Many owners of small family gardens want a lawn that stays short without having to mow it. They need a robotic lawn mower that works alone inside a buried wire loop, turns away from trees and furniture, and drives back to its charging station. It lives outdoors from spring to autumn, in sun and rain, and is hosed down. The owner sets the height of cut, starts it, stops it and carries it alone. Children and pets may be near, so it has to stop by itself when it is lifted.

The station and the wire loop already exist. The station has a tongue with one pole on each flank.

| Need | Target or limit |
|---|---|
| Volume | 20,000 a year |
| Production cost | 200 € at most, without station |
| Lawn | 800 m², working up to 12 h a day |
| Supply | 18 V battery; 40 W average draw |
| Running time | 1 h per charge |
| Recharge | 90 min at most |
| Height of cut | at least 25 to 50 mm, in steps of 10 mm or finer |
| Slope | 25 % |
| Size | 640 x 400 x 280 mm at most |
| Mass | 8 kg at most |
| Weather | IP55 |
| Safety | IEC 60335-2-107; blades still within 2 s of a stop or lift |
| Misuse | 200 N on the stop control; 2 N m on any control that turns; 4.5 N m on a blocked driven wheel |
| Station | tongue 31 mm across its poles, 108 mm above the lawn; needs a clear opening of 120 x 42 mm centred 113 mm above the lawn; gives 21 V, 2.5 A |

---

**What 800 m² and one hour ask for**

One hour at 40 W takes 40 Wh. Five lithium-ion cells in series make 18 V. At 2.5 Ah they hold 45 Wh, enough for 1.1 h; 2.0 Ah cells hold 36 Wh and stop after 54 minutes.

With 90 minutes of charging per hour of mowing, a 12 h day has 4.8 h of mowing. A 170 mm cut at 0.39 m/s sweeps about 238 m² an hour, so 1,140 m² a day. That is 1.4 times the lawn, though evenly spread random paths still miss about a quarter of it in a day (e^-1.4) and 6 % in two. A 220 mm cut sweeps more. But if the blades use 30 W of the 40 W, and that grows with width, the total becomes 49 W and the pack lasts 55 minutes. I take 170 mm.

On a 25 % slope an 8 kg mower needs 19 N, plus about 12 N to roll through grass. On wheels of 106 mm radius, 31 N is 1.6 N m per wheel, or 3.3 N m if one wheel does it all in a turn.

**Wheels, disc and caster**

Two driven wheels steer by their difference in speed, and one caster carries the tail. Two casters would resist tipping better, but four points rock on an uneven lawn and unload a driven wheel. They also add a second arm, roller and pair of bearings to the cost.

The disc would turn most neatly on the axle line, but each gear motor is 100 mm long and only 28 mm is left between their tails. The cutter's housing is 66 mm across at its foot. So the disc's axis stands 82 mm behind the axle. The blade tips reach 85 mm from it and stay more than 80 mm inside the outline.

**A sealed chassis under a loose shell**

IP55 and bump sensing pull against each other: switches worked by the shell need sealed openings. I close the motors, battery and boards into a tub and lid, and let the shell float 10 mm each way on three sprung posts. Magnets in the shell and posts are read through the closed plastic. The same posts rise when the shell is lifted.

The joint has a 4 mm foam cord squeezed to 2.8 mm under twelve screws. Each gear motor passes an O-ring of 2.5 mm cord in a 2 mm gap, a squeeze of 20 %. A membrane vent evens out the pressure.

**Cutting height without moving the chassis**

Raising the whole chassis would carry the charging contacts away from the station's 108 mm. Instead the cutter motor slides in a guide, behind a rubber bellows. A motorised setting would cost a fourth motor and driver; the cost aim decides for a knob.

The knob turns a drum with a 48 mm lead, so 300 degrees give 40 mm. Such a steep thread can run back: 0.9 kg of cutter turns it with 8.8 N x 48 / 2π = 67 N mm. A spring ball presses with about 10 N into 35 degree notches at 16 mm radius, which holds about 110 N mm before friction. Nine notches give 5 mm steps.

**Blades that give way**

Three blades, 35 x 18 x 0.6 mm, swing on shouldered screws. At 2,900 rpm a 2.5 g blade pulls outward with 16 N, enough to stand straight in grass, yet it folds back at a stone. The motor drives the disc directly, which saves a belt and its bearings.

**Drive and caster**

Each bought gear motor gives 3 N m continuously and 4.5 N m at its peak. Both together push with 2 x 3 / 0.106 = 57 N against the 31 N needed; the 3.3 N m of a turn on one wheel lies above the continuous rating but within the peak. A ball bearing in a housing outside the gearbox carries the wheel. The tyre's middle stands 34 mm further out, so the gearbox's own plain bore takes the tilting load. A blocked wheel loads the flats in its steel hub with about 50 MPa.

The caster's trail is 33 mm. With the roller turned to the tail, about 15 mm remains to the skirt's lower edge, and 5 mm when the shell is pushed in and dips. Its arm is 8 mm stainless rod. The mower's whole weight on it, 71 N at 52 mm, gives 73 MPa.

**Stopping**

Two sensors watch the stop button's magnet. A press, a broken wire or a lost magnet clears a latch, which cuts the motor supply and brakes all three motors without the processor. A lift acts through the processor too, but if that hung, the blades would keep turning under a raised mower. So the lift sensors must also clear the latch directly, once they have been tripped for 0.5 s; that circuit isn't in the model yet. This delay is meant to outlast a bump, which can tip the shell's tail up, and leaves 1.5 s for braking. Disc, blades and rotor carry about 0.00022 kg m² x 304 rad/s = 0.067 N m s, so a mean braking torque of 0.067 / 1.5 = 0.045 N m is enough, under a third of the motor's rated 0.15 N m. The owner then has to press start after every lift.

**Materials and processes at 20,000 a year**

Thermoformed panels would need trimming and glued-on bosses. At this volume each 20,000 € of mould cost is 1 € per mower in the first year, so the panels are injection moulded with their bosses.

- Shell panels, keys and trim: ASA, for sunlight. Top shell, body, bumper and tail skirt are separate, so that each leaves its own tool.
- Tub, lid, bearing housings, cutter housing and disc: glass-filled polyamide, for stiffness. Side cores form the motor seats and the loudspeaker's seat.
- Cutter guide, height drum, console, plungers and ball studs: acetal, which hardly swells. The height thread is less than one turn, so it draws straight from the mould.
- Wheels: glass-filled polypropylene moulded round a sintered hub. Covers, guard and roller: polypropylene.
- Blades: stamped 420 stainless, hardened and ground. Their screws are cold-headed.
- Disc hub: turned aluminium. Charging contacts: stamped phosphor bronze, nickel-plated. Bellows: moulded EPDM.

Motors, battery, bearings, seals, switch and loudspeaker are bought.

**Cables, assembly and service**

One main board holds all three motor drivers. Long leads lie in forks on the tub and lid. The lid's leads have loops, so they are plugged in while it is held 120 mm above the tub. The cutter's lead has slack for 40 mm.

The caster, gear motors, contacts and cutter go into the tub first, then battery and boards. The lid is built separately, plugged in and screwed down. Knob, disc and wheels follow, and the shell last. For cleaning, the shell comes off by three screws in the deck. A new battery also needs the knob, twelve lid screws, the main board above it and its clamp removed, which I accept as dealer work.

**Check against the brief**

- Volume: served by moulds and stamping tools. Cost: not costed, so the 200 € stays open until parts, moulds and assembly are priced; the hand-set height, direct cutter drive, single caster and bought gear motors serve it.
- Lawn: 1,140 m² swept a day by calculation; evenness to be tested.
- Wire loop: two pick-ups at each end sense it; staying inside and driving back are to be tested.
- Supply: 18 V, met. Average draw: to be tested. Running time: 1.1 h if the draw is 40 W.
- Recharge: 2.5 Ah at 2.5 A is 60 minutes plus the tapering end; to be tested.
- Height of cut: met, 20 to 60 mm in 5 mm steps against 25 to 50 mm in 10 mm steps.
- Slope: the force is met, 57 N against 31 N, though a turn on one wheel needs part of the motor's peak; grip on wet grass is to be tested, above all nose first, when weight leaves the driven wheels.
- Size: met, 573 x 360 x about 250 mm against 640 x 400 x 280 mm. Mass: met, 7.2 kg against 8 kg.
- IP55, the safety standard and the 2 s stop: to be tested, after a lift once its circuit is drawn.
- Stop control, 200 N: after 5 mm the button's rim lands on the console; the lid beneath is to be tested.
- Knob, 2 N m: about 30 MPa on the stem's flats. The thread can then push with up to 262 N, so the fingers that ride it are to be tested.
- Blocked wheel, 4.5 N m: equals the gearbox's rating, with no margin; its maker has to confirm it for a blocked output.
- Station: open. The opening is about 124 x 46 mm, but its corners of about 11 mm radius cut 1.5 mm into the 120 x 42 mm; 7 mm would clear it. The tongue pushes each contact back 1 mm, so one lets go beyond 1 mm off centre; the holder's ribs centre the tongue to 0.5 mm, but only if its end comes within 3 mm of the holder's plate, which is to be tested.

Weak spots remain. I estimate that a 40 N bump on a nose corner leaves 2 mm between bumper and tyre, and that the full 57 N makes them brush: the arch ribs that hold the bumper off must become stiffer, or the gap wider. The lift springs need about 3 N at full stroke, against an estimated 3.6 N pull on a rear post when the tail is raised by its grip. Both margins are thin and need testing. A missed lift leaves the blades running, so the lift sensors have to be set to trip at half the stroke, where the springs, with 0.6 N at rest, need (0.6 + 3) / 2 = 1.8 N, half the estimated pull. That they trip when the tail is raised by its grip, and that neither rough ground nor a bump low on the nose causes false stops, has to be tested.

design.py (build123d, millimetres) builds the pieces and their assembly, and ends with product, the parts list, where each made piece names the folder of its shop programs. Its other words: bodies: what moves as one, the first standing still; joins: how the copies of a body hold; joints: a tree, each at 0 in the pose drawn; stops: copies that meet at the end of a range; loops: pins that close a linkage; couples: gears, screws, belts and cables; followers: pushed along until they touch; rolls: how it runs on the floor; springs: their two ends; cables: drawn only; order: each copy with the way it comes from, and how far; show: about six seconds of the product at work; along: threaded on before the wire is fixed; slings: cloth or cord fast to two bodies; yearly: how many are made in a year; spec: the ratings, loads, sizes and flows of such a product; drives: what moves each axis; unit: two parts of one bought reducer or screw. Part 1 of 3:

FILE: design.py
"""Robotic lawn mower. x runs from the nose (badge) to the tail (caster), zero at the wheel axle."""

import functools
import math

from build123d import *


# ---------------------------------------------------------------- the shell's lines
SHELL_WALL = 3
SEAM = 0.5  # gap between two panels
S = None  # a line that the surface flows past; a number is a crease, rounded over that many mm

# Top shell: rows from nose to tail, each from the centre over the deck's edge, the fender's foot and its ridge to the seam
TOP_ROWS = [
    [(-194, 0, 126), (-193, 62, 126), (-177, 100, 128), (-169, 118, 129), (-162, 133, 129), (-139.5, 159, 148)],
    [(-189, 0, 160), (-188, 61, 160), (-171, 100, 162), (-162, 118, 164), (-154, 132, 168), (-133.6, 159, 170)],
    [(-178, 0, 194), (-176, 60, 193), (-155, 100, 193), (-146, 117, 195), (-137, 129, 200), (-120.4, 159, 191)],
    [(-158, 0, 206), (-157, 59, 206), (-133, 99, 207), (-127, 116, 210), (-121, 130, 217), (-107, 159, 212)],
    [(-135, 0, 217), (-135, 59, 217), (-106, 98, 220), (-103, 116, 222), (-97, 130, 229), (-87, 159, 221)],
    [(-58, 0, 226), (-58, 83, 226), (-55, 100, 224), (-55, 117, 228), (-55, 130, 241), (-55, 159, 234)],
    [(20, 0, 231), (20, 83, 231), (20, 100, 229), (20, 118, 233), (20, 131, 251), (20, 159, 243)],
    [(84, 0, 231), (84, 83, 231), (84, 100, 231), (84, 119, 234), (84, 133, 249), (86, 159, 239)],
    [(112, 0, 231), (112, 83, 231), (112, 100, 231), (112, 119, 231), (112, 134, 236), (118, 159, 217)],
    [(124, 0, 230), (124, 83, 230), (124, 100, 230), (124, 119, 230), (124, 134, 230), (134, 160, 200)],
    [(200, 0, 228), (200, 83, 228), (200, 100, 228), (200, 117, 227), (200, 131, 226), (200, 160, 200)],
    [(266, 0, 223), (266, 83, 223), (266, 100, 223), (266, 114, 222), (266, 126, 221), (270, 150, 198)],
    [(342, 0, 213), (341, 64, 213), (330, 86, 214), (321, 99, 215), (310, 111, 216), (306, 136, 197)],
    [(354, 0, 195), (353, 60, 195), (346, 88, 195), (342, 98, 195), (338, 107, 196), (330, 118, 196)],
]
TOP_ALONG = [0, S, 9, S, 3, S, S, S, S, 5, S, S, 8, 0]
TOP_ACROSS = [S, 4, 4, 4, 3, 0]

# Body: stations from nose to tail, each the lower edge, the flare's crease, the seam, the inner ledge and its lip
BODY_ROWS = [
    [(-203, 0, 102), (-202, 0, 110), (-199, 0, 114), (-173, 0, 114), (-172, 0, 108)],
    [(-202, 65, 102), (-201, 59, 110), (-198, 56, 114), (-173, 50, 114), (-172, 49, 108)],
    [(-200, 83, 87), (-198, 67, 119), (-193, 64, 126), (-172, 57, 126), (-171, 56, 120)],
    [(-174, 133, 87), (-168, 135, 122), (-162, 133, 129), (-147, 120, 129), (-146, 119, 123)],
    [(-142, 176, 124), (-136, 173, 145), (-139, 159, 148), (-133, 140, 148), (-132, 138, 142)],
    [(-124, 176.8, 124), (-133, 172.4, 156), (-136, 159, 159), (-131, 140, 158), (-128, 137, 152)],
    [(-119, 174.7, 155), (-130, 171.7, 167), (-133, 159, 170), (-128, 140, 168), (-124, 137, 162)],
    [(-110, 173.4, 173), (-118, 170.5, 188), (-120, 159, 191), (-117, 140, 189), (-113, 137, 183)],
    [(-97, 172, 193), (-103, 169, 209), (-107, 159, 212), (-104, 140, 208), (-99, 137, 197)],
    [(-80, 171.6, 202), (-84, 168.6, 218), (-87, 159, 221), (-85, 140, 216), (-83, 132, 197)],
    [(-52, 171, 216), (-54, 168, 231), (-55, 159, 234), (-53, 140, 227), (-52, 124, 198.5)],
    [(20, 171, 224), (20, 168, 239), (20, 159, 243), (20, 140, 235), (20, 124, 198.5)],
    [(80, 171, 222), (84, 168, 235), (86, 159, 239), (84, 140, 231), (80, 124, 198.5)],
    [(107, 172, 201), (117, 170, 212), (118, 159, 217), (114, 140, 212), (108, 132, 197)],
    [(121, 174, 172), (132, 172, 186), (134, 160, 200), (132, 140, 200), (130, 137, 194)],
    [(129, 177.2, 114), (143, 175.3, 136), (146, 160, 200), (146, 136, 200), (146, 135, 194)],
    [(152, 177.3, 119), (156, 174.4, 138), (158, 160, 200), (158, 134, 200), (158, 133, 194)],
    [(205, 175, 131), (204, 172, 146), (200, 160, 200), (197, 130, 200), (197, 129, 194)],
    [(273, 161, 149), (272, 158, 162), (270, 150, 198), (262, 124, 198), (262, 123, 192)],
    [(314, 143, 158), (312, 141, 170), (306, 136, 197), (293, 112, 197), (292, 111, 191)],
    [(341, 123, 163), (338, 122, 174), (330, 118, 196), (311, 100, 196), (310, 99, 190)],
    [(357, 90, 168), (354, 89, 177), (346, 88, 195), (322, 80, 195), (321, 79, 189)],
    [(362, 60, 171), (360, 60, 179), (353, 60, 195), (327, 55, 195), (326, 55, 189)],
    [(364, 0, 172), (362, 0, 180), (354, 0, 195), (328, 0, 195), (327, 0, 189)],
]
BODY_ALONG = [0, 2, 2, 4, 0, 0, S, 8, S, 5, S, S, S, S, 5, 0, 0, S, S, 8, 3, S, S, 0]
BODY_ACROSS = [0, 2, 0, 0, 0]
BODY_INSIDE = [0, 2, 2, 2, 0]  # the same creases on the wall's inner side

# Bumper: stations from the centre to the arch, each the lower edge, the bevel's foot, the seam and the inner ledge
BUMPER_ROWS = [
    [(-209, 0, 56), (-207, 0, 96), (-203, 0, 102), (-172, 0, 102)],
    [(-208, 73, 56), (-206, 67, 96), (-202, 65, 102), (-172, 52, 102)],
    [(-205, 88, 56), (-204, 86, 81), (-200, 83, 87), (-168, 64, 87)],
    [(-177, 141, 55), (-178, 136, 80), (-174, 133, 87), (-147, 115, 87)],
    [(-146, 179.5, 86), (-145, 178, 119), (-142, 176, 124), (-137, 161, 124)],
    [(-130, 180, 86), (-125, 178.7, 119), (-124, 176.8, 124), (-124, 161, 124)],
]
BUMPER_ALONG = [S, 2, 2, 4, 2, 0]
BUMPER_ACROSS = [0, 2, 0.3, 0]
BUMPER_INSIDE = [0, 2, 2, 0]

# Tail skirt: stations from the centre to the fin's front edge, each from the lower edge over the waist up to the seam
SKIRT_ROWS = [
    [(346, 0, 62), (345, 0, 92), (340, 0, 104), (342, 0, 124), (357, 0, 152), (364, 0, 172)],
    [(343, 55, 62), (342, 55, 92), (337, 53, 104), (339, 54, 124), (354, 58, 151), (362, 60, 171)],
    [(339, 85, 61), (338, 85, 92), (333, 82, 104), (336, 83, 124), (349, 87, 149), (357, 90, 168)],
    [(323, 113, 60), (322, 113, 92), (318, 109, 104), (321, 111, 123), (334, 119, 146), (341, 123, 163)],
    [(297, 128, 59), (296, 128, 92), (294, 124, 104), (296, 127, 122), (308, 139, 142), (314, 143, 158)],
    [(261, 139, 58), (261, 139, 91), (260, 135, 103), (261, 137, 118), (268, 157, 136), (273, 161, 149)],
    [(181, 149, 54), (191, 148, 84), (197, 147, 98), (205, 150, 110), (206, 172, 122), (205, 175, 131)],
    [(154, 178.2, 49), (160, 178.6, 61), (168, 177.5, 86), (173, 176.6, 102), (180, 175.9, 115), (178, 176.1, 125)],
    [(138, 179.4, 49), (140, 179.6, 60), (142, 178.6, 85), (144, 178, 98), (146, 177.6, 108), (146, 177.2, 118)],
    [(130, 180, 55), (128, 179.7, 66), (128, 179, 85), (129, 178.5, 96), (129, 177.7, 105), (129, 177, 114)],
]
SKIRT_ALONG = [S, S, S, S, S, S, 8, 3, S, 0]
SKIRT_ACROSS = [0, 6, 5, 7, 4, 0]

# Hatch: a bevelled panel on the deck, with a shallow rectangular recess
HATCH_CROWN = [(-59, 234), (-39, 238), (-35, 238.7), (26, 244.7), (30, 245), (92, 247), (151, 244)]  # x, z
HATCH_WIDTHS = (0, 41, 45, 60, 72, 73)  # centre, recess floor, recess rim, bevel's top, bevel's foot, edge
HATCH_RECESS, HATCH_LIP = 2, 3
HATCH_SCREWS = [(x, y) for x in (-10, 115) for y in (-28, 28)]

# Nose cap and grip trim: outlines at the deck and at the top, the cap's as halves, the trim's whole
CAP_FOOT = [(-109, 34), (-88, 57), (-59.6, 72)]
CAP_TOP = [(-99, 31), (-82, 47), (-60.8, 59)]
CAP_CROWN = ((-60, 233), (-99, 229))  # x, z
CAP_POCKET = [(-106, 31), (-72, 16), (-63, 7)]
CAP_SCREWS = [(-71, -38), (-71, 38)]
GRIP_FOOT = [(297, -76), (315, -53), (315, 53), (297, 76), (318, 88), (336, 60), (336, -60), (318, -88)]
GRIP_TOP = [(302, -72), (317, -54), (317, 54), (302, 72), (313, 79), (330, 58), (330, -58), (313, -79)]
GRIP_CROWN = ((317, 222.5), (330, 220.5))
GRIP_SCREWS = [(324, -25), (324, 25)]
TRIM_WALL = 2

# Badge: half outlines (y, z) of its face and its rim; the face leans back between two points (x, z)
BADGE_FACE = [(50.6, 115.6), (52, 126), (49, 181)]
BADGE_RIM = [(54.5, 114.6), (61.4, 126), (54.5, 188)]
BADGE_LEAN = ((-201, 114), (-187, 181))
BADGE_SCREWS = [(x, y, z) for x, z in ((-179, 128), (-170, 172)) for y in (-30, 30)]

# The well in the deck, and the screws that hold the panels together from inside
WELL = [(136, 74), (296, 74), (314, 52)]
WELL_FOOT = 204
BRACE, BRACE_X, BRACE_Z = (36, 252), 20, 197  # ties the body's two fenders together
ARCH_WINDOW, ARCH_WINDOW_AT = (14, 12), (83, 131.5, 210)  # in the inner wall over each wheel: length and width; x, y and its sill
SPRUE_HOLE = (70, 0, 10)  # x, y, diameter: the top shell's sprue is drilled out under the hatch
COLLAR_SCREWS = [(x, y) for x in (180, 275) for y in (-82, 82)]
TOP_SCREWS = [(x, s * y, z) for x, y, z in ((-22, 149.5, 224), (68, 149.5, 223), (215, 142, 194), (337, 48, 190)) for s in (-1, 1)]  # z: the boss's end
BUMPER_SCREWS = [(x, s * y, z) for x, y, z in ((-184, 14, 102 - SEAM), (-166, 100, 87 - SEAM)) for s in (-1, 1)]
SKIRT_SCREWS = [(x, s * y, z) for x, y, z in ((166, 164, 94), (330, 76, 142)) for s in (-1, 1)]
GUSSET, SKIRT_GUSSET = 1.4, (16, 25)  # a gusset's thickness at its tip; at the skirt's front screws
BUMPER_TONGUES = [(-132, s * 166, 124 - SEAM) for s in (-1, 1)]  # a rib in each arch holds the bumper's end off the tyre, by a tongue through its ledge
TONGUE, TONGUE_SLOT = (6, 5, 1.6), (6.4, 3)  # width, length and thickness; the slot in the ledge
CHARGE_PORT, CHARGE_PORT_Z = (126, 48), 113

# ---------------------------------------------------------------- moulding practice and screws
DRAFT = math.tan(math.radians(0.6))
SHUT_OFF = math.tan(math.radians(5))  # lean of an edge along which the parting line steps
# Thread-forming screws by size: boss, pilot hole, clearance hole, head and its height
THREADS = {2.9: (6.2, 2.45, 3.3, 5.5, 2.4), 3.5: (7.4, 2.95, 3.9, 6.6, 2.9), 4.2: (9, 3.55, 4.6, 8, 3.5)}
LUG = 2.5  # thickness of a lug under a screw's head
PRESS = 0.08  # a moulded seat is this much smaller than its bearing, which is shut in on both sides
FACE_RING, FACE_GROOVE = 1.5, (2.1, 1.15)  # cord of the O-rings between flat faces; width and depth of their grooves
GASKET, GASKET_SQUEEZED = 1.5, 1  # foam rings under the loudspeaker and the main switch

# ---------------------------------------------------------------- chassis
WALL = 3.5
RIB, RIB_HEIGHT = 2.2, 9
COVE = 1.8  # radius where two walls meet
FLOOR, STEP, RIM, DOME = 84, 127.5, 140, 194  # tub's underside, its shoulder, the joint, lid's top
SHELF = RIM + WALL
TUB_LOW = [(-136, 58), (-105, 104), (185, 104), (226, 66), (292, 66), (304, 47)]
TUB_HIGH = [(-141, 60), (-108, 109), (252, 109), (297, 71), (309, 49)]
LID_DOME = [(-54, 70), (-32, 102), (190, 102), (216, 66), (298, 62)]
CORNER = 14
GROOVE, GROOVE_DEPTH, LIP = 4.5, 4.5, 2
CORD, CORD_SQUEEZE = 4, 1.2
LID_SCREWS = [(x, s * y) for x, y in ((-152, 35), (-70, 120), (45, 120), (192, 120), (285, 95.5), (320, 40)) for s in (-1, 1)]
VENT, VENT_D, VENT_HOLE = (196, -45), 16, 8
CABLE_FORKS, FORK_Y, FORK_GAP = (60, 130), 88, 4.6
LID_FORKS, LID_FORK_Y = (82, 128), 61
PLATE = (60, 181, 100, 192, -120)  # rating plate behind the left wheel: x from and to, z from and to, y at its foot
PLATE_TAPER = 5  # from the flange down to its foot each end draws in by this much, for the mould's shut-off
LABEL, LABEL_AT, LABEL_T = (33, 52, 1), (141, 140), 0.2
GRILLE_AT, GRILLE_D, GRILLE_SEAT, GRILLE_SCREW = (136, 170), 36, 107, 24  # x, z; diameter; y of its seat; screws from its centre
SPEAKER_D, SPEAKER_RIM, SPEAKER_H = 28, 1.1, 5

# ---------------------------------------------------------------- wheels and their drives
AXLE_Z, WHEEL_Y = 106, 145  # wheel's radius over the lugs; its inner face
TYRE_R, TYRE_W, WEB_Z, HUB_END, WHEEL_WALL = 101, 30, 13, -3, 3.5
LUGS, LUG_PHASE = 16, 3
COVER_R, COVER_HUB, COVER_WALL = 92.5, 27, 2.2
POCKETS, POCKET_PHASE, POCKET_FLOOR = 5, 70, 18
HUB_CAP_R = 21.5
COVER_SCREW_R = 56
GEAR_D, GEAR_LENGTH, MOTOR_LENGTH, GEAR_RATIO = 32, 46, 54, 169
PAD_Y, GEAR_FLANGE = 114, (64, 40, 4)
DRIVE_SCREWS = [(u, v) for u in (-25, 25) for v in (-13, 13)]
SHAFT_D, SHAFT_SEAT, SHAFT_FLATS, SHAFT_END = 12, 10, 8, 169.5  # the shaft steps down to the hub's seat, which has two flats
WHEEL_HUB, HUB_HEX, HUB_LIP, WHEEL_BOSS = 16, 19, 2, 26.4  # the steel hub's ends and its hexagon; the wheel's lips over that, and its boss
DRIVE_RING, RING_SEAT, RING_LEAD = 2.5, (36, 3.2), (1.8, 20)  # cord of the O-ring round the gearbox; its seat's bore and depth; length and angle of the lead-in
LEAD_OUTLET = 9  # the motor's lead leaves its tail this far off the axis
WHEEL_BEARING, WHEEL_BEARING_Y = (12, 28, 8, 17.1), 122  # 6001: bore, outside, width, inner ring
SHAFT_SEAL, SHAFT_SEAL_Y = (12, 22, 7), 132.5
HOUSING_FLANGE = 3

# ---------------------------------------------------------------- cutter, drawn at a height of cut of 40
DISC_X, CUT_Z, CUT_TRAVEL = 82, 40, 20
BLADE, BLADE_HOLE, BLADE_BACK, BLADE_BEVEL = (35, 18, 0.6), 5.8, 9, 20
BLADE_R, BLADES, DISC_R = 58.5, 3, 70
SHOULDER, BLADE_HEAD, BLADE_THREAD = (5.5, 1.2), (9.5, 2.4), (4, 7)
BLADE_CORNER, BLADE_BLANK, BLADE_RELIEF, BLADE_SOCKET = 0.5, 3.55, (3.1, 1.1), (2.5, 2)
DISC_Z, HUB_Z = CUT_Z + SHOULDER[1], 46
HUB_D, HUB_FLANGE, HUB_BOSS, HUB_PILOT, HUB_SCREW_R = 34, 6, (16, 4), (14, 2), 12
HUB_THREAD, HUB_CHAMFER = 4, 0.4
GUARD_R, GUARD_Z, GUARD_SCREW_R = 95, 55.5, 27.5
CUP_Z, CUP_TOP, CUP_R, CUP_WALL = 56.7, DOME - WALL - CUT_TRAVEL, 33, 3
CUTTER_D, CUTTER_LENGTH, CUTTER_SHAFT, CUTTER_PILOT, CUTTER_SCREW_R = 42, 62, 8, 22, 15
COLLAR_R, COLLAR_Z, GUIDE_TOP, GUIDE_SCREW_R = 49, 96, 150, 60
BELLOWS_FLANGE, BELLOWS_SQUEEZE, BELLOWS_WALL, BELLOWS_FOLDS = 1.5, 0.3, 1.2, 3
GUIDE_Z = COLLAR_Z + BELLOWS_FLANGE - BELLOWS_SQUEEZE
GUIDE_PLAY = 0.3  # round the cup at its lowest, with room for the polyamide to swell
KEY_W, ARM_W, NUT_Z, NUT_W, FINGER_W = 4, 16, 146, 10, 3.4
KNOB_X, KNOB_D, KNOB_Z, KNOB_TOP = 174, 46, 197, 215
LEAD, WORM_D, WORM_BORE, WORM_Z, WORM_TOP = 48, 54, 12.4, 120, 186  # height screw: less than one turn of thread round a drum
DRUM_D, DRUM_WALL, THREAD_Z, THREAD_T, THREAD_GAP = 40, 2.4, 157, 3, 24  # the thread's height at the nut, its thickness, and the degrees between its ends
GAP_SHIFT = 1.8  # the gap between the thread's ends widens downward, and lies this far toward the upper end
HEIGHT_STEP, TICK_R, TICK_W, TICK_DEPTH = 5, 25, 1.2, 0.5
STEP_ANGLE, STEPS = 360 * HEIGHT_STEP / LEAD, CUT_TRAVEL // HEIGHT_STEP  # from one detent to the next; so many to each side
STEM_D, STEM_FLATS, STEM_DRIVE, STEM_TOP, STEM_CORE = 12, 8, 6, 210, 198
DETENT_R, DETENT_BALL, DETENT_Z, DETENT_LIFT, DETENT_RAMP = 16, 5, 207, 1.2, 35
DETENT_SEAT = DETENT_Z - 1.65  # the ball nests in the end of its spring

# ---------------------------------------------------------------- caster
CASTER_X, TRAIL, ROLLER_D, ROLLER_W = 259, 33, 80, 48  # the trailing roller clears the tail skirt at the end of its float
ROD_D, ROD_BEND, ROD_CHAMFER, ARM_Y, ARM_Z = 8, 12, 0.5, 40, 74
CASTER_BEARING, CASTER_BEARING_Z = (8, 22, 7, 12.5), (92, 120)  # 608
ROLLER_HUB, ROD_PIN, ROD_END = 22, (2.5, 12), 31
STEM_END = CASTER_BEARING_Z[1] + CASTER_BEARING[2]
STEM_SPACER = (8.2, 12, CASTER_BEARING_Z[1] - CASTER_BEARING_Z[0] - CASTER_BEARING[2])
CASTER_CAP_Z, CASTER_CAP_RING, CASTER_CAP_Y = STEM_END + 3, 24, 19.5
ROD_PIN_Y = ROLLER_HUB + 2 + ROD_PIN[0] / 2

# ---------------------------------------------------------------- shell posts, under the three holes in the deck
POSTS = [(-87, 0), (242, -107), (242, 107)]
POST_HOLE, POST_SEAT = 17, 218.5
POST_BORE, TOWER_TOP, POST_SCREW_R, LIFT, FLOAT = 20.4, 164, 17.5, 10, 10
PLUNGER_D, PLUNGER_TOP, STUD_Z, STUD_FLANGE, BALL_Z, BALL_D = 12, 167, 190, 13, 201.5, 13
BEND_Z = (PLUNGER_TOP + STUD_Z) / 2  # a post leans about the middle of its spring
SWAY = math.degrees(math.asin(FLOAT / (BALL_Z - BEND_Z)))
MAGNET, GLUE_GAP = (6, 4), 0.15  # neodymium N42
PLUNGER_FLOOR, MAGNET_GRIP = 1, 0.18  # under its magnet; the seat is this much smaller than the magnet
GATE_FLAT = 0.8  # on the rim of the plunger's foot: the gate's scar stays clear of the bore
SPIGOT, SPIGOT_THREAD = (8.85, 5), (10, 2, 3.6)  # a post spring's closed end is screwed on to it: pilot and length; outside, pitch and length of its one turn of round thread
SOCKET_D, SOCKET_MOUTH, SOCKET_HEX, SOCKET_KEY = 17.9, BALL_Z - 4.2, 9, 4
BUMP_MAGNETS, BUMP_MAGNET_Z = [(14, -30), (14, 30)], BRACE_Z + 1.5  # in the brace, over the collision sensors
# Coil springs: wire, outside, active coils, free and fitted length
# A lift spring gives 0.6 N at rest and 3.1 N at the most at the end of its stroke: a rear post is pulled with 3.6 N or more when the tail is raised by its grip
SPRINGS = {"Post spring": (2, 13, 5, 23.3, STUD_Z - PLUNGER_TOP), "Lift spring": (0.8, 18.6, 3, 20, TOWER_TOP - SHELF - 3),
           "Button spring": (0.8, 12, 5, 20, 16), "Detent spring": (0.7, 4.8, 7, 13.6, round(DETENT_SEAT - DOME, 2))}

# ---------------------------------------------------------------- controls
CONSOLE, CONSOLE_TOP = [(202, 38), (290, 41)], 211
CONSOLE_SCREWS = [(x, y) for x in (226, 280) for y in (-47, 47)]
STOP, START = (268, 32, 68), (221, 28, 62)  # centre's x, length, width
START_CHEEKS, START_NOTCH = 8, (8.5, 34)  # the start key reaches forward on each side of a notch: its back, from the centre, and its width
BUTTON_Z, BUTTON_TOP, BUTTON_TRAVEL = 216, 229, 5
BUTTON_GUIDE, BUTTON_FOOT, SLEEVE_TOP = 18, 203, 221
SWITCH_AT, SWITCH_HOLE, SWITCH_PANEL = (192, -60), 20, 1.5
SWITCH_BEZEL, SWITCH_DEPTH, SWITCH_BALL, SWITCH_TIP, SWITCH_TABS = (23, 2), 14, 16.6, 10, (7, 4.8, 0.8, 8)  # tabs: pitch, width, thickness, length
SWITCH_Z = DOME + GASKET_SQUEEZED

# ---------------------------------------------------------------- electrics
BATTERY_X, BATTERY, CELLS, CELL_D, BATTERY_Z = -88, (72, 96, 21), 5, 18.4, 89
CLAMP_SCREW_Y, PAD, PAD_T, PAD_SQUEEZE = 58, (20, 80, 2), 3, 1
BOARD_T, BOARD_HOLE = 1.6, 3.2
MAIN_BOARD, MAIN_Z = [(-128, 54), (-102, 92), (-20, 92)], 126
MAIN_SCREWS = [(x, s * y) for x, y in ((-113, 60), (-27, 85)) for s in (-1, 1)] + [(-44, 0)]
SOCKET_ROW = -26
MAIN_SOCKETS = {"bump": (SOCKET_ROW - 10, 46), **{name: (SOCKET_ROW, y) for name, y in
                (("left motor", -69), ("battery", -47), ("switch", -34), ("charge", -24), ("sensors", -9), ("cutter", 18), ("keys", 46), ("right motor", 69))}}
SENSOR_BOARD, SENSOR_Z, SENSOR_SCREWS, SENSOR_SOCKET = [(214, 104.5), (246, 104.5), (246, 36), (241, 18)], 132, [(236, -42), (236, 42)], (224, 0)
NOSE_COIL, TAIL_COIL = (-98, 79), (223, 53)  # the wire pick-ups, one on each side at each end; the tail's stand under the lid's dome
KEY_BOARD, KEY_Z, KEY_SCREWS = [(208, 28), (282, 28)], 189.2, [(245, -22), (245, 22)]
KEY_SOCKETS, PIN_RELIEF = {"main": (232, 4), "sounder": (257, 4)}, (5, 20, 1.5)  # a pocket in the lid over each socket's pins
BUMP_BOARD, BUMP_Z, BUMP_SCREWS, BUMP_SOCKET = [(2, 38), (26, 38)], 183.5, [(14, -17), (14, 17)], (14, 0)
CONTACT_X, TERMINAL_X, CONTACT_Y, CONTACT_Z = 308.5, 299.4, 30, 108  # seats of the holder and of the terminals; the studs
TERMINAL_TURN = math.radians(60)  # the terminals lean inward, out of the spanner's way
CONTACT_W, CONTACT_T, CONTACT_BEND, HOLDER_T = 14, 0.4, 1.5, 3
CONTACT_LEGS, CONTACT_ANGLES = (16, 14, 5), (75, 50)  # foot, arm and lead-in between their bends


# ---------------------------------------------------------------- sculpted panels
def mirrored(point):
    return (point[0], -point[1], point[2])


def rounded(lines, creases):
    """Control points of lines whose corners are rounded alike, and the first and last index of each arc or straight."""
    out, spans = [[line[0]] for line in lines], []
    for k in range(len(creases) - 1):
        length = sum((line[k + 1] - line[k]).length for line in lines) / len(lines)
        first, last = (S if c is S else min(c / length, 0.4) for c in creases[k:k + 2])
        steps = [first if first is not S else 0.5 if last is S else 1 - last] if first != 0 else []
        count = len(out[0])
        if steps:
            spans.append((count - 2, count))
        if S not in (first, last):
            steps.append(1 - last)
            spans.append((count + len(steps) - 2, count + len(steps) - 1))
        for points, line in zip(out, lines):
            points += [line[k] + (line[k + 1] - line[k]) * t for t in steps + [1] * (last != 0)]
    return out, spans


def panel(rows, along, across, wall, rim=None, inside=None):
    """A wall under the surface that rows of points span. rim(row, column) may give the way in which the wall's edge runs inward at a point.
    inside rounds the creases across its back, where they differ from those of its face."""
    outer = [[Vector(p) for p in row] for row in rows]
    ring, n, m = (outer[0][0] - outer[-1][0]).length < 1e-6, len(outer), len(outer[0])

    def sunk(i, j):
        here = outer[i][j]
        ahead = [(s, outer[(i + s) % (n - 1) if ring else i + s][j]) for s in (-1, 1) if ring or 0 <= i + s < n]
        aside = [(s, outer[i][j + s]) for s in (-1, 1) if 0 <= j + s < m]
        normals = [((a - here) * s).cross((b - here) * t).normalized() for s, a in ahead for t, b in aside]
        mean = sum(normals, Vector()).normalized()
        way = Vector(rim(i, j) or mean).normalized() if rim else mean
        lean = sum(way.dot(v) for v in normals) / len(normals)
        return here - way * (wall / math.copysign(max(abs(lean), 0.6), lean))

    def net(points, creases):
        lines, wide = rounded(points, creases)
        columns, long = rounded(list(zip(*lines)), along)
        return columns, wide, long

    (face, wide, long), (back, behind, _) = net(outer, across), net([[sunk(i, j) for j in range(m)] for i in range(n)], inside or across)
    patches = [[column[c:d + 1] for column in side[a:b + 1]] for side, spans in ((face, wide), (back, behind)) for a, b in spans for c, d in long]
    patches += [[side[k][c:d + 1] for side in (face, back)] for k in (0, -1) for c, d in long]
    patches += [[[column[k] for column in side[a:b + 1]] for side in (face, back)] for k in (0, -1) for a, b in wide if not ring]
    return Solid(Shell([Face.make_bezier_surface(p) for p in patches]))


def across_both(rows, across):
    """Rows that begin on the centre line, completed to the left."""
    return [[mirrored(p) for p in row[:0:-1]] + list(row) for row in rows], across[:0:-1] + across


def round_both(rows, along, way=1):
    """Stations that begin on the centre line, completed to the left; they run counter-clockwise (way -1 if they begin at the nose)."""
    return ([[mirrored(p) for p in row] for row in rows[:0:-1]] + list(rows))[::way], along[:0:-1] + along


def raised(rows, by):
    return [[(x, y, z + by) for x, y, z in row] for row in rows]


def pierce(shape, start, way):
    """Where a line from start first meets the shape, and the surface's normal there."""
    ahead = [(p, n) for p, n in shape.find_intersection_points(Axis(start, way)) if (p - Vector(start)).dot(Vector(way)) > 0]
    return min(ahead, key=lambda hit: (hit[0] - Vector(start)).length)


def rooted(solid, shape, start, way, wall):
    """The solid, cut off in the middle of the wall that a line from start meets."""
    point, normal = pierce(shape, start, way)
    return solid.split(Plane(point - normal * wall / 2, z_dir=normal))


# ---------------------------------------------------------------- drafted and turned features
def both(half):
    """A whole outline, counter-clockwise, from its right half."""
    return [(x, -y) for x, y in half] + half[::-1]


def oblong(length, width, x=0.0):
    return both([(x - length / 2, width / 2), (x + length / 2, width / 2)])


def outline(points, r, inset=0.0):
    """A counter-clockwise outline, moved inward by inset."""
    corners, arcs = [Vector(p) for p in points], []
    for a, b, c in zip(corners[-1:] + corners, corners, corners[1:] + corners[:1]):
        u, v = (b - a).normalized(), (c - b).normalized()
        turn = math.atan2(u.cross(v).Z, u.dot(v))
        left = Vector(0, 0, 1).cross(u + v).normalized()
        tip, radius = b + left * (inset / math.cos(turn / 2)), math.copysign(max(r - inset * math.copysign(1, turn), 0.5), turn)
        leg = radius * math.tan(turn / 2)
        arcs.append((tip - u * leg, tip + left * (radius / math.cos(turn / 2) - radius), tip + v * leg))
    return Wire([e for a, b in zip(arcs, arcs[1:] + arcs[:1]) for e in (Edge.make_three_point_arc(*a), Edge.make_line(a[2], b[0]))])


def tapered(points, r, *levels):
    """A solid through an outline at levels (z, inset); a third number rounds the edge at that level."""
    solid = Solid.make_loft([Pos(0, 0, z) * outline(points, r, inset) for z, inset, *_ in levels], ruled=True)
    for z, _, radius in (level for level in levels if len(level) == 3):
        solid = solid.fillet(radius, edges_at(solid, z))
    return solid


def edges_at(part, z):
    """The level edges at height z."""
    return ShapeList(edge for edge in part.edges() if all(abs((edge @ t).Z - z) < 0.001 for t in (0, 0.5, 1)))


def face_at(part, z):
    """The largest level face at height z."""
    return part.faces().filter_by(Plane.XY).filter_by_position(Axis.Z, z - 0.001, z + 0.001).sort_by(SortBy.AREA)[-1]


def roots(part, z):
    """The edges round all that stands on the level face at height z, or opens in it."""
    return face_at(part, z).inner_wires().edges()


def slab(points, r, root, tip, inset=0.0):
    """An outline drawn from root to tip, with draft."""
    return tapered(points, r, (root, inset), (tip, inset + abs(tip - root) * 2 * DRAFT))


def turned(*profile):
    """A profile (r, z) revolved about Z; a third number rounds that corner."""
    face = Face(Wire.make_polygon([(r, 0, z) for r, z, *_ in profile]))
    for r, z, radius in (point for point in profile if len(point) == 3):
        face = face.fillet_2d(radius, face.vertices().sort_by_distance((r, 0, z))[:1])
    return Solid.revolve(face, 360, Axis.Z)


def opening(points, r, mouth, floor, inset=0.0):
    """A window or notch whose sides lean for the mould's shut-off; the outline holds at its floor."""
    return tapered(points, r, (floor, inset), (mouth, inset - abs(mouth - floor) * SHUT_OFF))


def peg(d, root, tip, draft=DRAFT):
    """A boss or core pin along Z, d across at its tip."""
    return turned((0, root), (d / 2 + abs(tip - root) * draft, root), (d / 2, tip), (0, tip))


def pin(d, z0, z1):
    return peg(d, z0, z1, 0)


def core_pin(d, mouth, floor):
    """A moulded hole, d across at its mouth."""
    return peg(d - 2 * abs(floor - mouth) * DRAFT, mouth, floor)


def rib(points, thick, root, tip):
    """A rib in the XZ plane with an outline (x, z); it is thick at its tip, and grows toward its root."""
    half = lambda z: thick / 2 + (z - tip) * math.copysign(DRAFT, root - tip)
    return Solid.make_loft([Wire.make_polygon([(x, s * half(z), z) for x, z in points]) for s in (-1, 1)], ruled=True)


def web(x0, x1, root, tip, thick):
    """A plain rib from x0 to x1."""
    lean = abs(tip - root) * DRAFT
    return rib([(x0, root), (x1, root), (x1 - lean, tip), (x0 + lean, tip)], thick, root, tip)


def fork(root, screw, half=7):
    """A lug in the YZ plane whose slot takes a 3.5 screw at height screw; its face toward +x stands on x = 0 there."""
    way, slot = math.copysign(1, screw - root), THREADS[3.5][2] / 2
    side = [(half + 1, root), (half, screw + way * 5), (slot + 0.2, screw + way * 5), (slot, screw - way * slot)]
    return Pos(-LUG / 2, 0) * Rot(0, 0, 90) * rib(side + [(-y, z) for y, z in side[::-1]], LUG, root, screw)


def hexagon(across):
    return polar(0, across / math.sqrt(3), 6, 0)


def cable_fork(root, way):
    """A fork on a rib that holds the harness; it stands on (1) or hangs from (-1) a wall at height root."""
    side = [(FORK_GAP / 2 + y, root + way * z) for y, z in ((3.6, -1), (3, 22), (0.4, 22), (0, RIB_HEIGHT))]
    return Rot(0, 0, 90) * rib(side + [(-y, z) for y, z in side[::-1]], RIB, root, root + way * 22)


def helical(section, lead, z, start, angle):
    """A section (r, z) swept along a right-hand helix through angle; it begins at height z and the angle start."""
    face = Face(Wire.make_polygon([(r, 0, h) for r, h in section]))
    return Pos(0, 0, z) * Rot(0, 0, start) * Solid.sweep(face, Wire([Edge.make_helix(lead, lead * angle / 360, section[0][0])]), is_frenet=True)


def facing(point, way):
    """The place of something whose Z points along way."""
    return Plane(point, z_dir=way).location


UP, DOWN, FORE, AFT = (0, 0, 1), (0, 0, -1), (-1, 0, 0), (1, 0, 0)


# ---------------------------------------------------------------- the shell
@functools.cache
def top_skin():
    rows, across = across_both(raised(TOP_ROWS, SEAM), TOP_ACROSS)
    stations, _ = round_both(BODY_ROWS, BODY_ALONG)

    def rim(i, j):  # the edge lies on the body's ledge
        if i in (0, len(rows) - 1) or j in (0, len(across) - 1):
            near = min(stations, key=lambda row: math.dist(row[2], rows[i][j]))
            return Vector(near[2]) - Vector(near[3])

    return panel(rows, TOP_ALONG, across, SHELL_WALL, rim)


@functools.cache
def body_skin():
    rows, along = round_both(BODY_ROWS, BODY_ALONG, -1)
    bumper, _ = round_both(BUMPER_ROWS, BUMPER_ALONG)

    def rim(i, j):  # the edge lies on the bumper's ledge
        return next((Vector(row[2]) - Vector(row[3]) for row in bumper if j == 0 and row[2] == rows[i][0]), None)

    return panel(rows, along, BODY_ACROSS, SHELL_WALL, rim, BODY_INSIDE)


@functools.cache
def deck(x, y=0):
    return pierce(top_skin(), (x, y, 300), DOWN)[0].Z


@functools.cache
def under_deck(gap):
    """All that lies below the middle of the deck, and gap above it."""
    (line,), spans = rounded([[Vector(row[0]) + (0, -100, SEAM + gap) for row in TOP_ROWS]], TOP_ALONG)
    edges = [Edge.make_bezier(*line[a:b + 1]) for a, b in spans]
    return Solid.extrude(Face(Wire(edges + [Edge.make_line(line[-1], line[0])])), (0, 200, 0))


def trim_seat(x, y):
    """The end of a trim piece's boss, in its well in the deck."""
    return round(deck(x, y)) - 6


def wells(skin, places, d, hole):
    """Cups that hang under a panel, each with a screw hole in its floor at (x, y, z): what to add, and what to cut."""
    cups = [rooted(Pos(x, y) * peg(d + 4, z + 40, z - LUG), skin, (x, y, z - 20), UP, SHELL_WALL) for x, y, z in places]
    return cups, [Pos(x, y) * cut for x, y, z in places for cut in (peg(d, z + 25, z), pin(hole, z - 5, z + 1))]


def bosses(skin, places, way, size, wall):
    """Screw bosses that run from their ends at places along way into a panel: what to add, and what to cut."""
    d, pilot = THREADS[size][:2]
    posts = [rooted(facing(p, way) * peg(d, 70, 0), skin, p, way, wall) for p in places]
    return posts, [facing(p, way) * core_pin(pilot, -1, (pierce(skin, p, way)[0] - Vector(p)).length - 1) for p in places]


def add_all(*features):
    add([solid for plus, _ in features for solid in plus])
    add([solid for _, minus in features for solid in minus], mode=Mode.SUBTRACT)


def badge_section(half, behind, inset=0.0):
    """An outline (y, z) of the badge, on a plane that leans with its face."""
    (x0, z0), (x1, z1) = BADGE_LEAN
    stretch = math.hypot(x1 - x0, z1 - z0) / (z1 - z0)
    plane = Plane((x0 + behind, 0, z0), x_dir=(x1 - x0, 0, z1 - z0), z_dir=(z0 - z1, 0, x1 - x0))
    return plane * outline(both([((z - z0) * stretch, y) for y, z in half]), 4, inset)


def top_shell_blank():
    """The top shell as it leaves the mould."""
    skin, clear = top_skin(), THREADS[3.5][2]
    with BuildPart() as shell:
        add(skin)
        add(tapered(both(WELL), 8, (200, 0), (240, -0.6)), mode=Mode.SUBTRACT)
        notch = [(BADGE_RIM[1][0] + 2, 110), BADGE_RIM[2]]
        add(Solid.make_loft([badge_section(notch, behind, -gap) for behind, gap in ((-2, 10), (11, SEAM), (24, SEAM))], ruled=True), mode=Mode.SUBTRACT)
        add([rooted(Pos(x + LUG, y) * fork(215, z), skin, (x, y, z), UP, SHELL_WALL) for x, y, z in BADGE_SCREWS[2:]])
        r, seat = SOCKET_D / 2 + 0.08, POST_SEAT - LUG
        with Locations(*POSTS):  # a sleeve keeps each socket shut on its ball, and a hexagon keeps it from turning
            add(turned((r - 0.2, seat + 1), (r, SOCKET_MOUTH + 0.8), (r + 0.6, SOCKET_MOUTH), (r + 1.35, SOCKET_MOUTH), (r + 1.55, seat + 1)))
            add(peg(SOCKET_HEX + 4.2, seat + 1, seat - SOCKET_KEY))
            add(tapered(hexagon(SOCKET_HEX), 0.6, (seat - SOCKET_KEY, -0.7), (seat - SOCKET_KEY + 0.7, -0.2), (seat + 1, -0.12)), mode=Mode.SUBTRACT)
        add_all(wells(skin, [(x, y, POST_SEAT) for x, y in POSTS], POST_HOLE, clear),
                wells(skin, [(x, y, trim_seat(x, y)) for x, y in HATCH_SCREWS + CAP_SCREWS + GRIP_SCREWS], THREADS[2.9][0] + 0.8, THREADS[2.9][2]),
                bosses(skin, TOP_SCREWS + [(x, y, WELL_FOOT + LUG) for x, y in COLLAR_SCREWS], UP, 3.5, SHELL_WALL))
    return shell.part


def make_top_shell():
    with BuildPart() as shell:
        add(top_shell_blank())
        add(Pos(*SPRUE_HOLE[:2]) * pin(SPRUE_HOLE[2], 220, 240), mode=Mode.SUBTRACT)
    return shell.part


def body_blank():
    """The body as it leaves the mould."""
    skin = body_skin()
    d, pilot, clear = THREADS[3.5][:3]
    with BuildPart() as body:
        add(skin)
        add(slab(oblong(*BRACE, BRACE_X), 0.6, BRACE_Z, BRACE_Z + SHELL_WALL))
        fillet(body.edges(Select.NEW).group_by(Axis.Z)[-1], SHELL_WALL / 2)
        with Locations(*BUMP_MAGNETS):
            add(peg(MAGNET[0] + 3.6, BRACE_Z + 1, BUMP_MAGNET_Z + MAGNET[1] + 0.5))
            add(peg(MAGNET[0] + GLUE_GAP, BUMP_MAGNET_Z + MAGNET[1] + 1, BUMP_MAGNET_Z), mode=Mode.SUBTRACT)
        x, y, sill = ARCH_WINDOW_AT
        with Locations((x, -y), (x, y)):
            add(opening(oblong(*ARCH_WINDOW), 1.5, sill + 18, sill, 0.7), mode=Mode.SUBTRACT)
        add([Pos(x + LUG, y) * fork(112.5, z) for x, y, z in BADGE_SCREWS[:2]])
        for x, y, z in SKIRT_SCREWS[2:]:
            add([Pos(x, y) * fork(193.6, z), Pos(x, y) * rib([(-1, 193.4), (7, 193.4), (1, z + 8), (-1, z + 8)], GUSSET, 193, z)])
        for x, y, z in SKIRT_SCREWS[:2]:  # a long rib down the flank, slotted at its end
            side, slot = abs(y), clear / 2
            edge = [(146, 198.6), (158.9, 198.6), (172, 141), (174.4, 126), (171, 123), (170.5, z - 5), (side + slot + 0.2, z - 5), (side + slot, z + slot),
                    (side - slot, z + slot), (side - slot - 0.2, z - 5), (side - 7, z - 5)]
            add(Pos(x - LUG / 2, 0) * Rot(0, 0, math.copysign(90, y)) * rib(edge, LUG, 199, z))
            fillet(body.edges(Select.NEW), LUG / 2)
            (deep, high), tip = SKIRT_GUSSET, z + d / 2 + 0.8  # a gusset takes a bump on the skirt from the screw into the flank
            gusset = rib([(-1, tip), (4, tip), (deep, tip + high), (deep + 1, 190), (-1, 190)], GUSSET, 190, tip)
            add(rooted(Pos(x, y) * gusset, skin, (x + deep / 2, y, z), UP, SHELL_WALL))
        half, long, thick = TONGUE[0] / 2, *TONGUE[1:]
        tongue = [(-half, 1), (0.1 - half, 2 - long), (1 - half, -long), (half - 1, -long), (half - 0.1, 2 - long)]
        with Locations(*BUMPER_TONGUES):  # the rib's back follows the middle of the arch's wall
            add(rib(tongue + [(half + 0.5, 43), (-1, 33), (-4.5, 22), (-8, 17.5), (-13, 1)], thick, 43, -long))
        add_all(wells(skin, TOP_SCREWS, d + 1, clear))
        add([rooted(Pos(x, y) * peg(d, z + 60, z), skin, (x, y, z), UP, SHELL_WALL) for x, y, z in BUMPER_SCREWS])
        add([Pos(x, y) * cut for x, y, z in BUMPER_SCREWS for cut in (core_pin(pilot, z - 1, z + 13), peg(clear, 135, z + 11))], mode=Mode.SUBTRACT)
    return body.part


def make_body():
    with BuildPart() as body:
        add(body_blank())
        add(Pos(BRACE_X, 0) * pin(SPRUE_HOLE[2], BRACE_Z - 1, BRACE_Z + 5), mode=Mode.SUBTRACT)
    return body.part


def make_bumper():
    rows, along = round_both(raised(BUMPER_ROWS, -SEAM), BUMPER_ALONG, -1)
    with BuildPart() as bumper:
        add(panel(rows, along, BUMPER_ACROSS, SHELL_WALL, inside=BUMPER_INSIDE))
        with Locations(*BUMPER_SCREWS):
            add(pin(THREADS[3.5][2], -5, 1), mode=Mode.SUBTRACT)
        with Locations(*BUMPER_TONGUES):
            add(slab(oblong(*TONGUE_SLOT), 0.6, 1, -SHELL_WALL - 1), mode=Mode.SUBTRACT)
    return bumper.part


def make_tail_skirt():
    rows, along = round_both(raised(SKIRT_ROWS, -SEAM), SKIRT_ALONG)
    flank = [[Vector(p) for p in row] for row in round_both(BODY_ROWS, BODY_ALONG)[0]]

    def rim(i, j):  # the lower edge is level; the upper one meets the body's square to the body's wall
        k = min(max(i, 1), len(rows) - 2)
        run = Vector(rows[k + 1][j]) - Vector(rows[k - 1][j])
        near = min(flank, key=lambda row: (row[0] - Vector(rows[i][j])).length)
        return {0: run.cross(Vector(UP)), len(SKIRT_ACROSS) - 1: run.cross(near[1] - near[0])}.get(j)

    skin = panel(rows, along, SKIRT_ACROSS, SHELL_WALL, rim)
    with BuildPart() as skirt:
        add(skin)
        add(Plane.YZ * Pos(0, CHARGE_PORT_Z) * slab(oblong(*CHARGE_PORT), 12, 370, 320), mode=Mode.SUBTRACT)
        add_all(bosses(skin, SKIRT_SCREWS, AFT, 3.5, SHELL_WALL))
    return skirt.part


def make_badge():
    with BuildPart() as badge:
        add(Solid.make_loft([badge_section(BADGE_FACE, 0), badge_section(BADGE_RIM, 6, 0.2), badge_section(BADGE_RIM, 11)], ruled=True))
        room = Solid.make_loft([badge_section(BADGE_FACE, 2.4, 1.8), badge_section(BADGE_RIM, 7.2, 2.4), badge_section(BADGE_RIM, 12, 2.2)], ruled=True)
        floor = room.faces().sort_by(SortBy.AREA)[-2]
        add(room.fillet(1, floor.edges()), mode=Mode.SUBTRACT)
        add_all(bosses(badge.part, BADGE_SCREWS, FORE, 3.5, 2.4))
    return badge.part


def make_hatch():
    rows = []
    for k, (x, z) in enumerate(HATCH_CROWN):
        foot, sunk = deck(x) + SEAM * (1.6 if k == 5 else 1), HATCH_RECESS * (k in (2, 3))
        rows.append([(x, y, h) for y, h in zip(HATCH_WIDTHS, (z - sunk, z - sunk, z, z - 0.4, foot + HATCH_LIP, foot))])
    rows, across = across_both(rows, [S, 1, 1, 1.5, 1, 0])
    skin = panel(rows, [0, 1, 1, 1, 1, S, 0], across, TRIM_WALL + 0.4, lambda i, j: (0, rows[i][j][1], 0) if j in (0, len(across) - 1) else None)
    (x, z), (top, side) = HATCH_CROWN[-1], HATCH_WIDTHS[3:5]
    with BuildPart() as hatch:
        add(skin)
        end = [(side - 2, deck(x) + 2.5), (top - 0.5, z - 1.5)]  # the wall that closes the end toward the well
        add(Pos(x - 1.8, 0) * Rot(0, 0, 90) * rib(end + [(-y, h) for y, h in end[::-1]], 1.6, z, deck(x)))
        add_all(bosses(skin, [(x, y, trim_seat(x, y)) for x, y in HATCH_SCREWS], UP, 2.9, TRIM_WALL))
    return hatch.part


def blister(foot, top, crown, r, wall=0.0):
    """A low faceted boss from an outline just under the deck to one on a slanted top; with wall, the room inside it."""
    (x0, z0), (x1, z1) = sorted(crown)
    plane = lambda x, z: Plane((x, 0, z), x_dir=(x1 - x0, 0, z1 - z0), z_dir=(z0 - z1, 0, x1 - x0)) * Pos(-x, 0)
    return Solid.make_loft([plane(x0, deck(x0) - 3) * outline(foot, r, wall - 0.2), plane(x0, deck(x0) + 1.5 - wall / 2) * outline(foot, r, wall),
                            plane(x0, z0 - wall) * outline(top, r, wall * 0.6)], ruled=True)


def make_nose_cap():
    shape = (both(CAP_FOOT), both(CAP_TOP), CAP_CROWN, 3)
    x, y = POSTS[0]
    floor = Pos(x, y, deck(x) + 1.9) * Rot(0, -math.degrees(math.atan2(deck(x + 10) - deck(x - 10), 20)), 0) * Pos(-x, -y)
    with BuildPart() as cap:
        add(blister(*shape))
        add(blister(*shape, TRIM_WALL) - floor * tapered(both(CAP_POCKET), 9, (-8, 0), (14, -7)), mode=Mode.SUBTRACT)
        add(under_deck(0.3), mode=Mode.SUBTRACT)
        add(floor * tapered(both(CAP_POCKET), 9, (0, 4.5), (14, -5)), mode=Mode.SUBTRACT)
        add(Pos(x, y) * peg(POST_HOLE + 0.6, 235, 215), mode=Mode.SUBTRACT)
        add_all(bosses(cap.part, [(x, y, trim_seat(x, y)) for x, y in CAP_SCREWS], UP, 2.9, TRIM_WALL))
    return cap.part


def make_grip_trim():
    shape = (GRIP_FOOT[::-1], GRIP_TOP[::-1], GRIP_CROWN, 3)
    with BuildPart() as grip:
        add(blister(*shape))
        add([blister(*shape, TRIM_WALL), under_deck(0.3)], mode=Mode.SUBTRACT)
        add_all(bosses(grip.part, [(x, y, trim_seat(x, y)) for x, y in GRIP_SCREWS], UP, 2.9, TRIM_WALL))
    return grip.part


def make_well_collar():
    with BuildPart() as collar:
        add(tapered(both(WELL), 8, (WELL_FOOT, 0), (235, 0.4)))
        add(under_deck(-0.2), mode=Mode.INTERSECT)
        with Locations(*[(x, y - math.copysign(2, y)) for x, y in COLLAR_SCREWS]):
            add(slab(oblong(12, 15), 3, WELL_FOOT, WELL_FOOT + LUG))
        add(tapered(both(WELL), 8, (WELL_FOOT - 1, 2.6), (236, 2.2)), mode=Mode.SUBTRACT)
        with Locations(*COLLAR_SCREWS):
            add(pin(THREADS[3.5][2], WELL_FOOT - 1, WELL_FOOT + 5), mode=Mode.SUBTRACT)
    return collar.part


# ---------------------------------------------------------------- wheels; their Z points outward from the tyre's inner face
def hub_blank():
    """The wheel's hub without its bore."""
    with BuildPart() as blank:
        add(pin(WHEEL_HUB, HUB_END, WEB_Z))
        add(tapered(hexagon(HUB_HEX), 1, (HUB_END + HUB_LIP, 0), (WEB_Z - HUB_LIP, 0)))
    return blank.part


def shaft_seat(play):
    """The section of the gearbox's 10 mm seat with two flats."""
    with BuildSketch() as seat:
        Circle((SHAFT_SEAT + play) / 2)
        Rectangle(SHAFT_FLATS + play, 2 * SHAFT_SEAT, mode=Mode.INTERSECT)
    return seat.sketch


def make_wheel_hub():
    """The wheel is moulded round it. The nut clamps it, steel on steel, against the shaft's shoulder"""
    with BuildPart() as hub:
        add(hub_blank())
        extrude(Pos(0, 0, HUB_END) * shaft_seat(0.05), WEB_Z - HUB_END, mode=Mode.SUBTRACT)
    return hub.part

def make_wheel():
    mid, face, web_low = TYRE_W / 2, TYRE_W, WEB_Z - WHEEL_WALL
    step = face - 4 - WHEEL_WALL
    with BuildPart() as wheel:
        add(turned((TYRE_R - 0.3, 0), (TYRE_R, mid), (TYRE_R - 0.3, face - 1), (TYRE_R - 1.3, face), (COVER_R + 0.7, face), (COVER_R + 0.5, face - 4, 1), (88, face - 4), (76, WEB_Z, COVE),
                   (0, WEB_Z), (0, HUB_END), (WHEEL_BOSS / 2, HUB_END), (WHEEL_BOSS / 2 + 0.2, web_low, COVE), (77.5, web_low), (89.5, step, COVE), (COVER_R + 2.7, step),
                   (COVER_R + 2.9, face - 3, 1), (TYRE_R - 3.3, face - 3, 1), (TYRE_R - 3, 0)))
        for r in (25, 45, 67):  # rings on the inner side
            add(turned((r - 1.2, web_low + 1), (r - 1, 0), (r + 1, 0), (r + 1.2, web_low + 1)))
        for row, tip in enumerate((face - 0.6, 0.4)):  # two staggered rows of lugs
            with PolarLocations(0, LUGS, LUG_PHASE + row * 180 / LUGS):
                add(slab([(TYRE_R - 1.5, -4), (AXLE_Z, -2), (AXLE_Z, 2), (TYRE_R - 1.5, 4)], 0.8, mid, tip))
        with PolarLocations(0, 2 * POCKETS, POCKET_PHASE + 18):  # ribs on the inner side
            add(rib([(12.5, web_low + 1), (76.5, web_low + 1), (89, face - 5.5), (COVER_R + 1, face - 5.5), (86, 1), (12.5, 1)], 2, WEB_Z, 1))
        add(hub_blank(), mode=Mode.SUBTRACT)
        with PolarLocations(COVER_SCREW_R, POCKETS, POCKET_PHASE + 180 / POCKETS):
            add(pin(THREADS[2.9][2], 8, face), mode=Mode.SUBTRACT)
    return wheel.part


def pocket_section(z, inset):
    """The outline of one pocket of the wheel cover, on the +x side."""
    lean = math.radians(27.5)
    with BuildSketch(Plane.XY.offset(z)) as pocket:
        Circle(81 - 1.7 * inset)
        start = (30 + 0.6 * inset, 12 - 0.8 * inset)
        Polygon(*both([start, (start[0] + 70 * math.cos(lean + 0.06), start[1] + 70 * math.sin(lean + 0.06))]), align=None, mode=Mode.INTERSECT)
        fillet(pocket.vertices(), 3 - inset / 5)
    return pocket.sketch.face().outer_wire()


def cover_dome(sunk, r):
    """The cover's dished face, sunk by so much, as a solid down to the wheel's step."""
    top, low, edge = COVER_HUB - sunk, TYRE_W - 3.8 - sunk, TYRE_W + 0.6 - sunk
    with BuildPart() as dome:
        with BuildSketch(Plane.XZ):
            with BuildLine():
                Polyline((r - 1, edge - 0.6), (r - 0.1, edge - 1.4), (r, low), (r - 4, low), (r - 8, top - COVER_WALL - 1), (0, top - COVER_WALL - 1), (0, top), (HUB_CAP_R + 5, top))
                ThreePointArc((HUB_CAP_R + 5, top), (60, edge - 0.8), (r - 1, edge - 0.6))
            make_face()
        revolve(axis=Axis.Z)
    return dome.part


def make_wheel_cover():
    top = COVER_HUB
    pocket = Solid.make_loft([pocket_section(POCKET_FLOOR, 6), pocket_section(TYRE_W + 1.5, -0.6)], ruled=True)
    bowl = Solid.make_loft([pocket_section(POCKET_FLOOR - COVER_WALL, 4.9), pocket_section(TYRE_W + 1, -2.6)], ruled=True)
    with BuildPart() as cover:
        add(cover_dome(0, COVER_R))
        add(cover_dome(COVER_WALL, COVER_R - 2), mode=Mode.SUBTRACT)
        with PolarLocations(0, POCKETS, POCKET_PHASE):
            add(bowl - (Solid.make_box(200, 200, 20, Plane((-100, -100, top - 2))) - cover_dome(1, COVER_R - 1)))
        add(peg(2 * HUB_CAP_R + 4, top - 1, top - 6))
        with PolarLocations(COVER_SCREW_R, POCKETS, POCKET_PHASE + 180 / POCKETS):
            add(peg(THREADS[2.9][0], TYRE_W - 1.6, WEB_Z))
            add(core_pin(THREADS[2.9][1], WEB_Z - 1, top), mode=Mode.SUBTRACT)
        with PolarLocations(0, POCKETS, POCKET_PHASE):
            add(pocket, mode=Mode.SUBTRACT)
        add(peg(2 * HUB_CAP_R + 0.4, top + 1, top - 7), mode=Mode.SUBTRACT)
    return cover.part


def make_hub_cap():
    top, r = COVER_HUB, HUB_CAP_R
    with BuildPart() as cap:  # it stands on the wheel's web; its bead snaps behind the cover's collar, and lets go when it is prised
        add(turned((0, top + 0.4), (r - 2.5, top + 0.2), (r - 0.3, top - 0.6), (r - 0.1, top - 5.8), (r + 0.7, top - 6.6), (r - 0.1, top - 9), (r - 0.3, WEB_Z),
                   (r - 1.5, WEB_Z), (r - 1.9, top - 1.9), (0, top - 1.6)))
        with PolarLocations(r, 6):  # slits that let the skirt give
            add(rib([(-3, WEB_Z - 1), (3, WEB_Z - 1), (3, top - 4), (-3, top - 4)], 2, WEB_Z, top), mode=Mode.SUBTRACT)
    return cap.part


# ---------------------------------------------------------------- wheel drives; their Z points outward from the mower's middle
RING_EASE = RING_LEAD[0] * math.tan(math.radians(RING_LEAD[1]))
RING_FLOOR = PAD_Y - RING_LEAD[0] - RING_SEAT[1]


def make_drive_stator():
    back = PAD_Y - GEAR_LENGTH - MOTOR_LENGTH
    with BuildPart() as stator:
        add(turned((0, back), (GEAR_D / 2 - RING_EASE, back), (GEAR_D / 2, back + RING_LEAD[0], 1), (GEAR_D / 2, back + MOTOR_LENGTH), (0, back + MOTOR_LENGTH)))  # its rolled end opens the greased O-ring
        add(Pos(-LEAD_OUTLET, 0) * pin(7, back - 1, back))  # the lead and its plug go through the tub's wall ahead of the can
        add([pin(16.6, back + 9, back + MOTOR_LENGTH - 7), pin(4.06, back + 3, back + MOTOR_LENGTH)], mode=Mode.SUBTRACT)
    return stator.part


def make_drive_rotor():
    front = PAD_Y - GEAR_LENGTH
    with BuildPart() as rotor:  # magnet ring, shaft and sun pinion
        add([pin(16, front - MOTOR_LENGTH + 9.1, front - 7.1), pin(4, front - MOTOR_LENGTH + 3.5, front + 4), pin(7, front + 4, front + 11)])
    return rotor.part


def make_gearbox_ring():
    front = PAD_Y + GEAR_FLANGE[2]
    with BuildPart() as ring:
        add(pin(GEAR_D, PAD_Y - GEAR_LENGTH, PAD_Y))
        with BuildSketch(Plane.XY.offset(PAD_Y)):
            RectangleRounded(*GEAR_FLANGE[:2], 7)
            with Locations(*DRIVE_SCREWS):
                Circle(THREADS[4.2][2] / 2, mode=Mode.SUBTRACT)
        extrude(amount=GEAR_FLANGE[2])
        add(pin(WHEEL_BEARING[1] - 0.3, front, WHEEL_BEARING_Y))  # the pilot, which holds the bearing's outer ring
        add([pin(26, PAD_Y - GEAR_LENGTH + 3, PAD_Y - 8), pin(7.5, PAD_Y - GEAR_LENGTH, PAD_Y - 8), pin(SHAFT_D + 0.06, PAD_Y - 8, front), pin(22, front, WHEEL_BEARING_Y)], mode=Mode.SUBTRACT)
    return ring.part


def make_gearbox_output():
    back, seat = PAD_Y - GEAR_LENGTH + 3.1, WHEEL_Y + HUB_END
    with BuildPart() as output:  # planet carriers and shaft
        add([pin(25.4, back, PAD_Y - 8.1), pin(SHAFT_D - 0.025, back, seat), pin(8, WHEEL_Y + WEB_Z - 0.5, SHAFT_END)])  # f7: the bearing slides on, with retaining compound
        add(pin(7.4, back, back + 9), mode=Mode.SUBTRACT)
        end = WHEEL_Y + WEB_Z - 0.5
        add(extrude(Pos(0, 0, seat) * shaft_seat(0), end - seat, mode=Mode.PRIVATE) & turned((0, seat), (SHAFT_SEAT / 2 + 1, seat), (SHAFT_SEAT / 2 + 1, end - 1.6), (SHAFT_SEAT / 2 - 0.6, end), (0, end)))
        chamfer(output.edges().sort_by(Axis.Z)[-1], 0.8)
    return output.part


def make_bearing_housing():
    base, (_, d, width, _), seal = PAD_Y + GEAR_FLANGE[2], WHEEL_BEARING, (SHAFT_SEAL[1] - 0.3) / 2
    step, end = WHEEL_BEARING_Y + width, SHAFT_SEAL_Y + SHAFT_SEAL[2] + 0.5
    with BuildPart() as housing:
        add(slab(oblong(GEAR_FLANGE[0] + 2, GEAR_FLANGE[1] + 2), 8, base, base + HOUSING_FLANGE))
        add(turned((0, base), (d / 2 + 3.2, base), (d / 2 + 3, step + 1), (seal + 3, step + 4), (seal + 2.9, end), (0, end)))
        fillet(roots(housing, base + HOUSING_FLANGE), HOUSING_FLANGE / 2)
        with PolarLocations(0, 2):
            add(rib([(15, base + 1), (31, base + 1), (31, base + 4), (13, end - 2), (12, end - 2), (12, step + 2), (15, step)], 2, base, end))
        ring, deep = d / 2 + FACE_GROOVE[0] - 0.1, base + FACE_GROOVE[1]  # recess of the O-ring on the gearbox's flange
        add(turned((0, base), (ring, base), (ring, deep), (d / 2 + 0.3, deep), (d / 2 + 0.05, deep + 0.6), ((d - PRESS) / 2, WHEEL_BEARING_Y), ((d - PRESS) / 2, step), (10, step), (10, SHAFT_SEAL_Y), (seal, SHAFT_SEAL_Y), (seal, end - 0.8), (seal + 0.4, end), (0, end)), mode=Mode.SUBTRACT)
        with Locations(*DRIVE_SCREWS):
            add(pin(THREADS[4.2][2], base, end), mode=Mode.SUBTRACT)
    return housing.part


def make_shaft_seal():
    r, rim, w = SHAFT_SEAL[0] / 2, SHAFT_SEAL[1] / 2, SHAFT_SEAL[2]
    with BuildPart() as seal:
        add(turned((r + 1.5, w), (rim - 0.3, w), (rim, w - 0.7), (rim, 0.7), (rim - 0.3, 0), (rim - 1.3, 0), (rim - 1.4, 5), (r + 2.1, 5), (r + 2.4, 0.4), (r + 1.6, 0.4), (r - 0.05, 2), (r + 1.4, 5)))
    return seal.part


# ---------------------------------------------------------------- chassis
def drive_place(side):
    return Plane((0, 0, AXLE_Z), x_dir=(-side, 0, 0), z_dir=(0, side, 0)).location
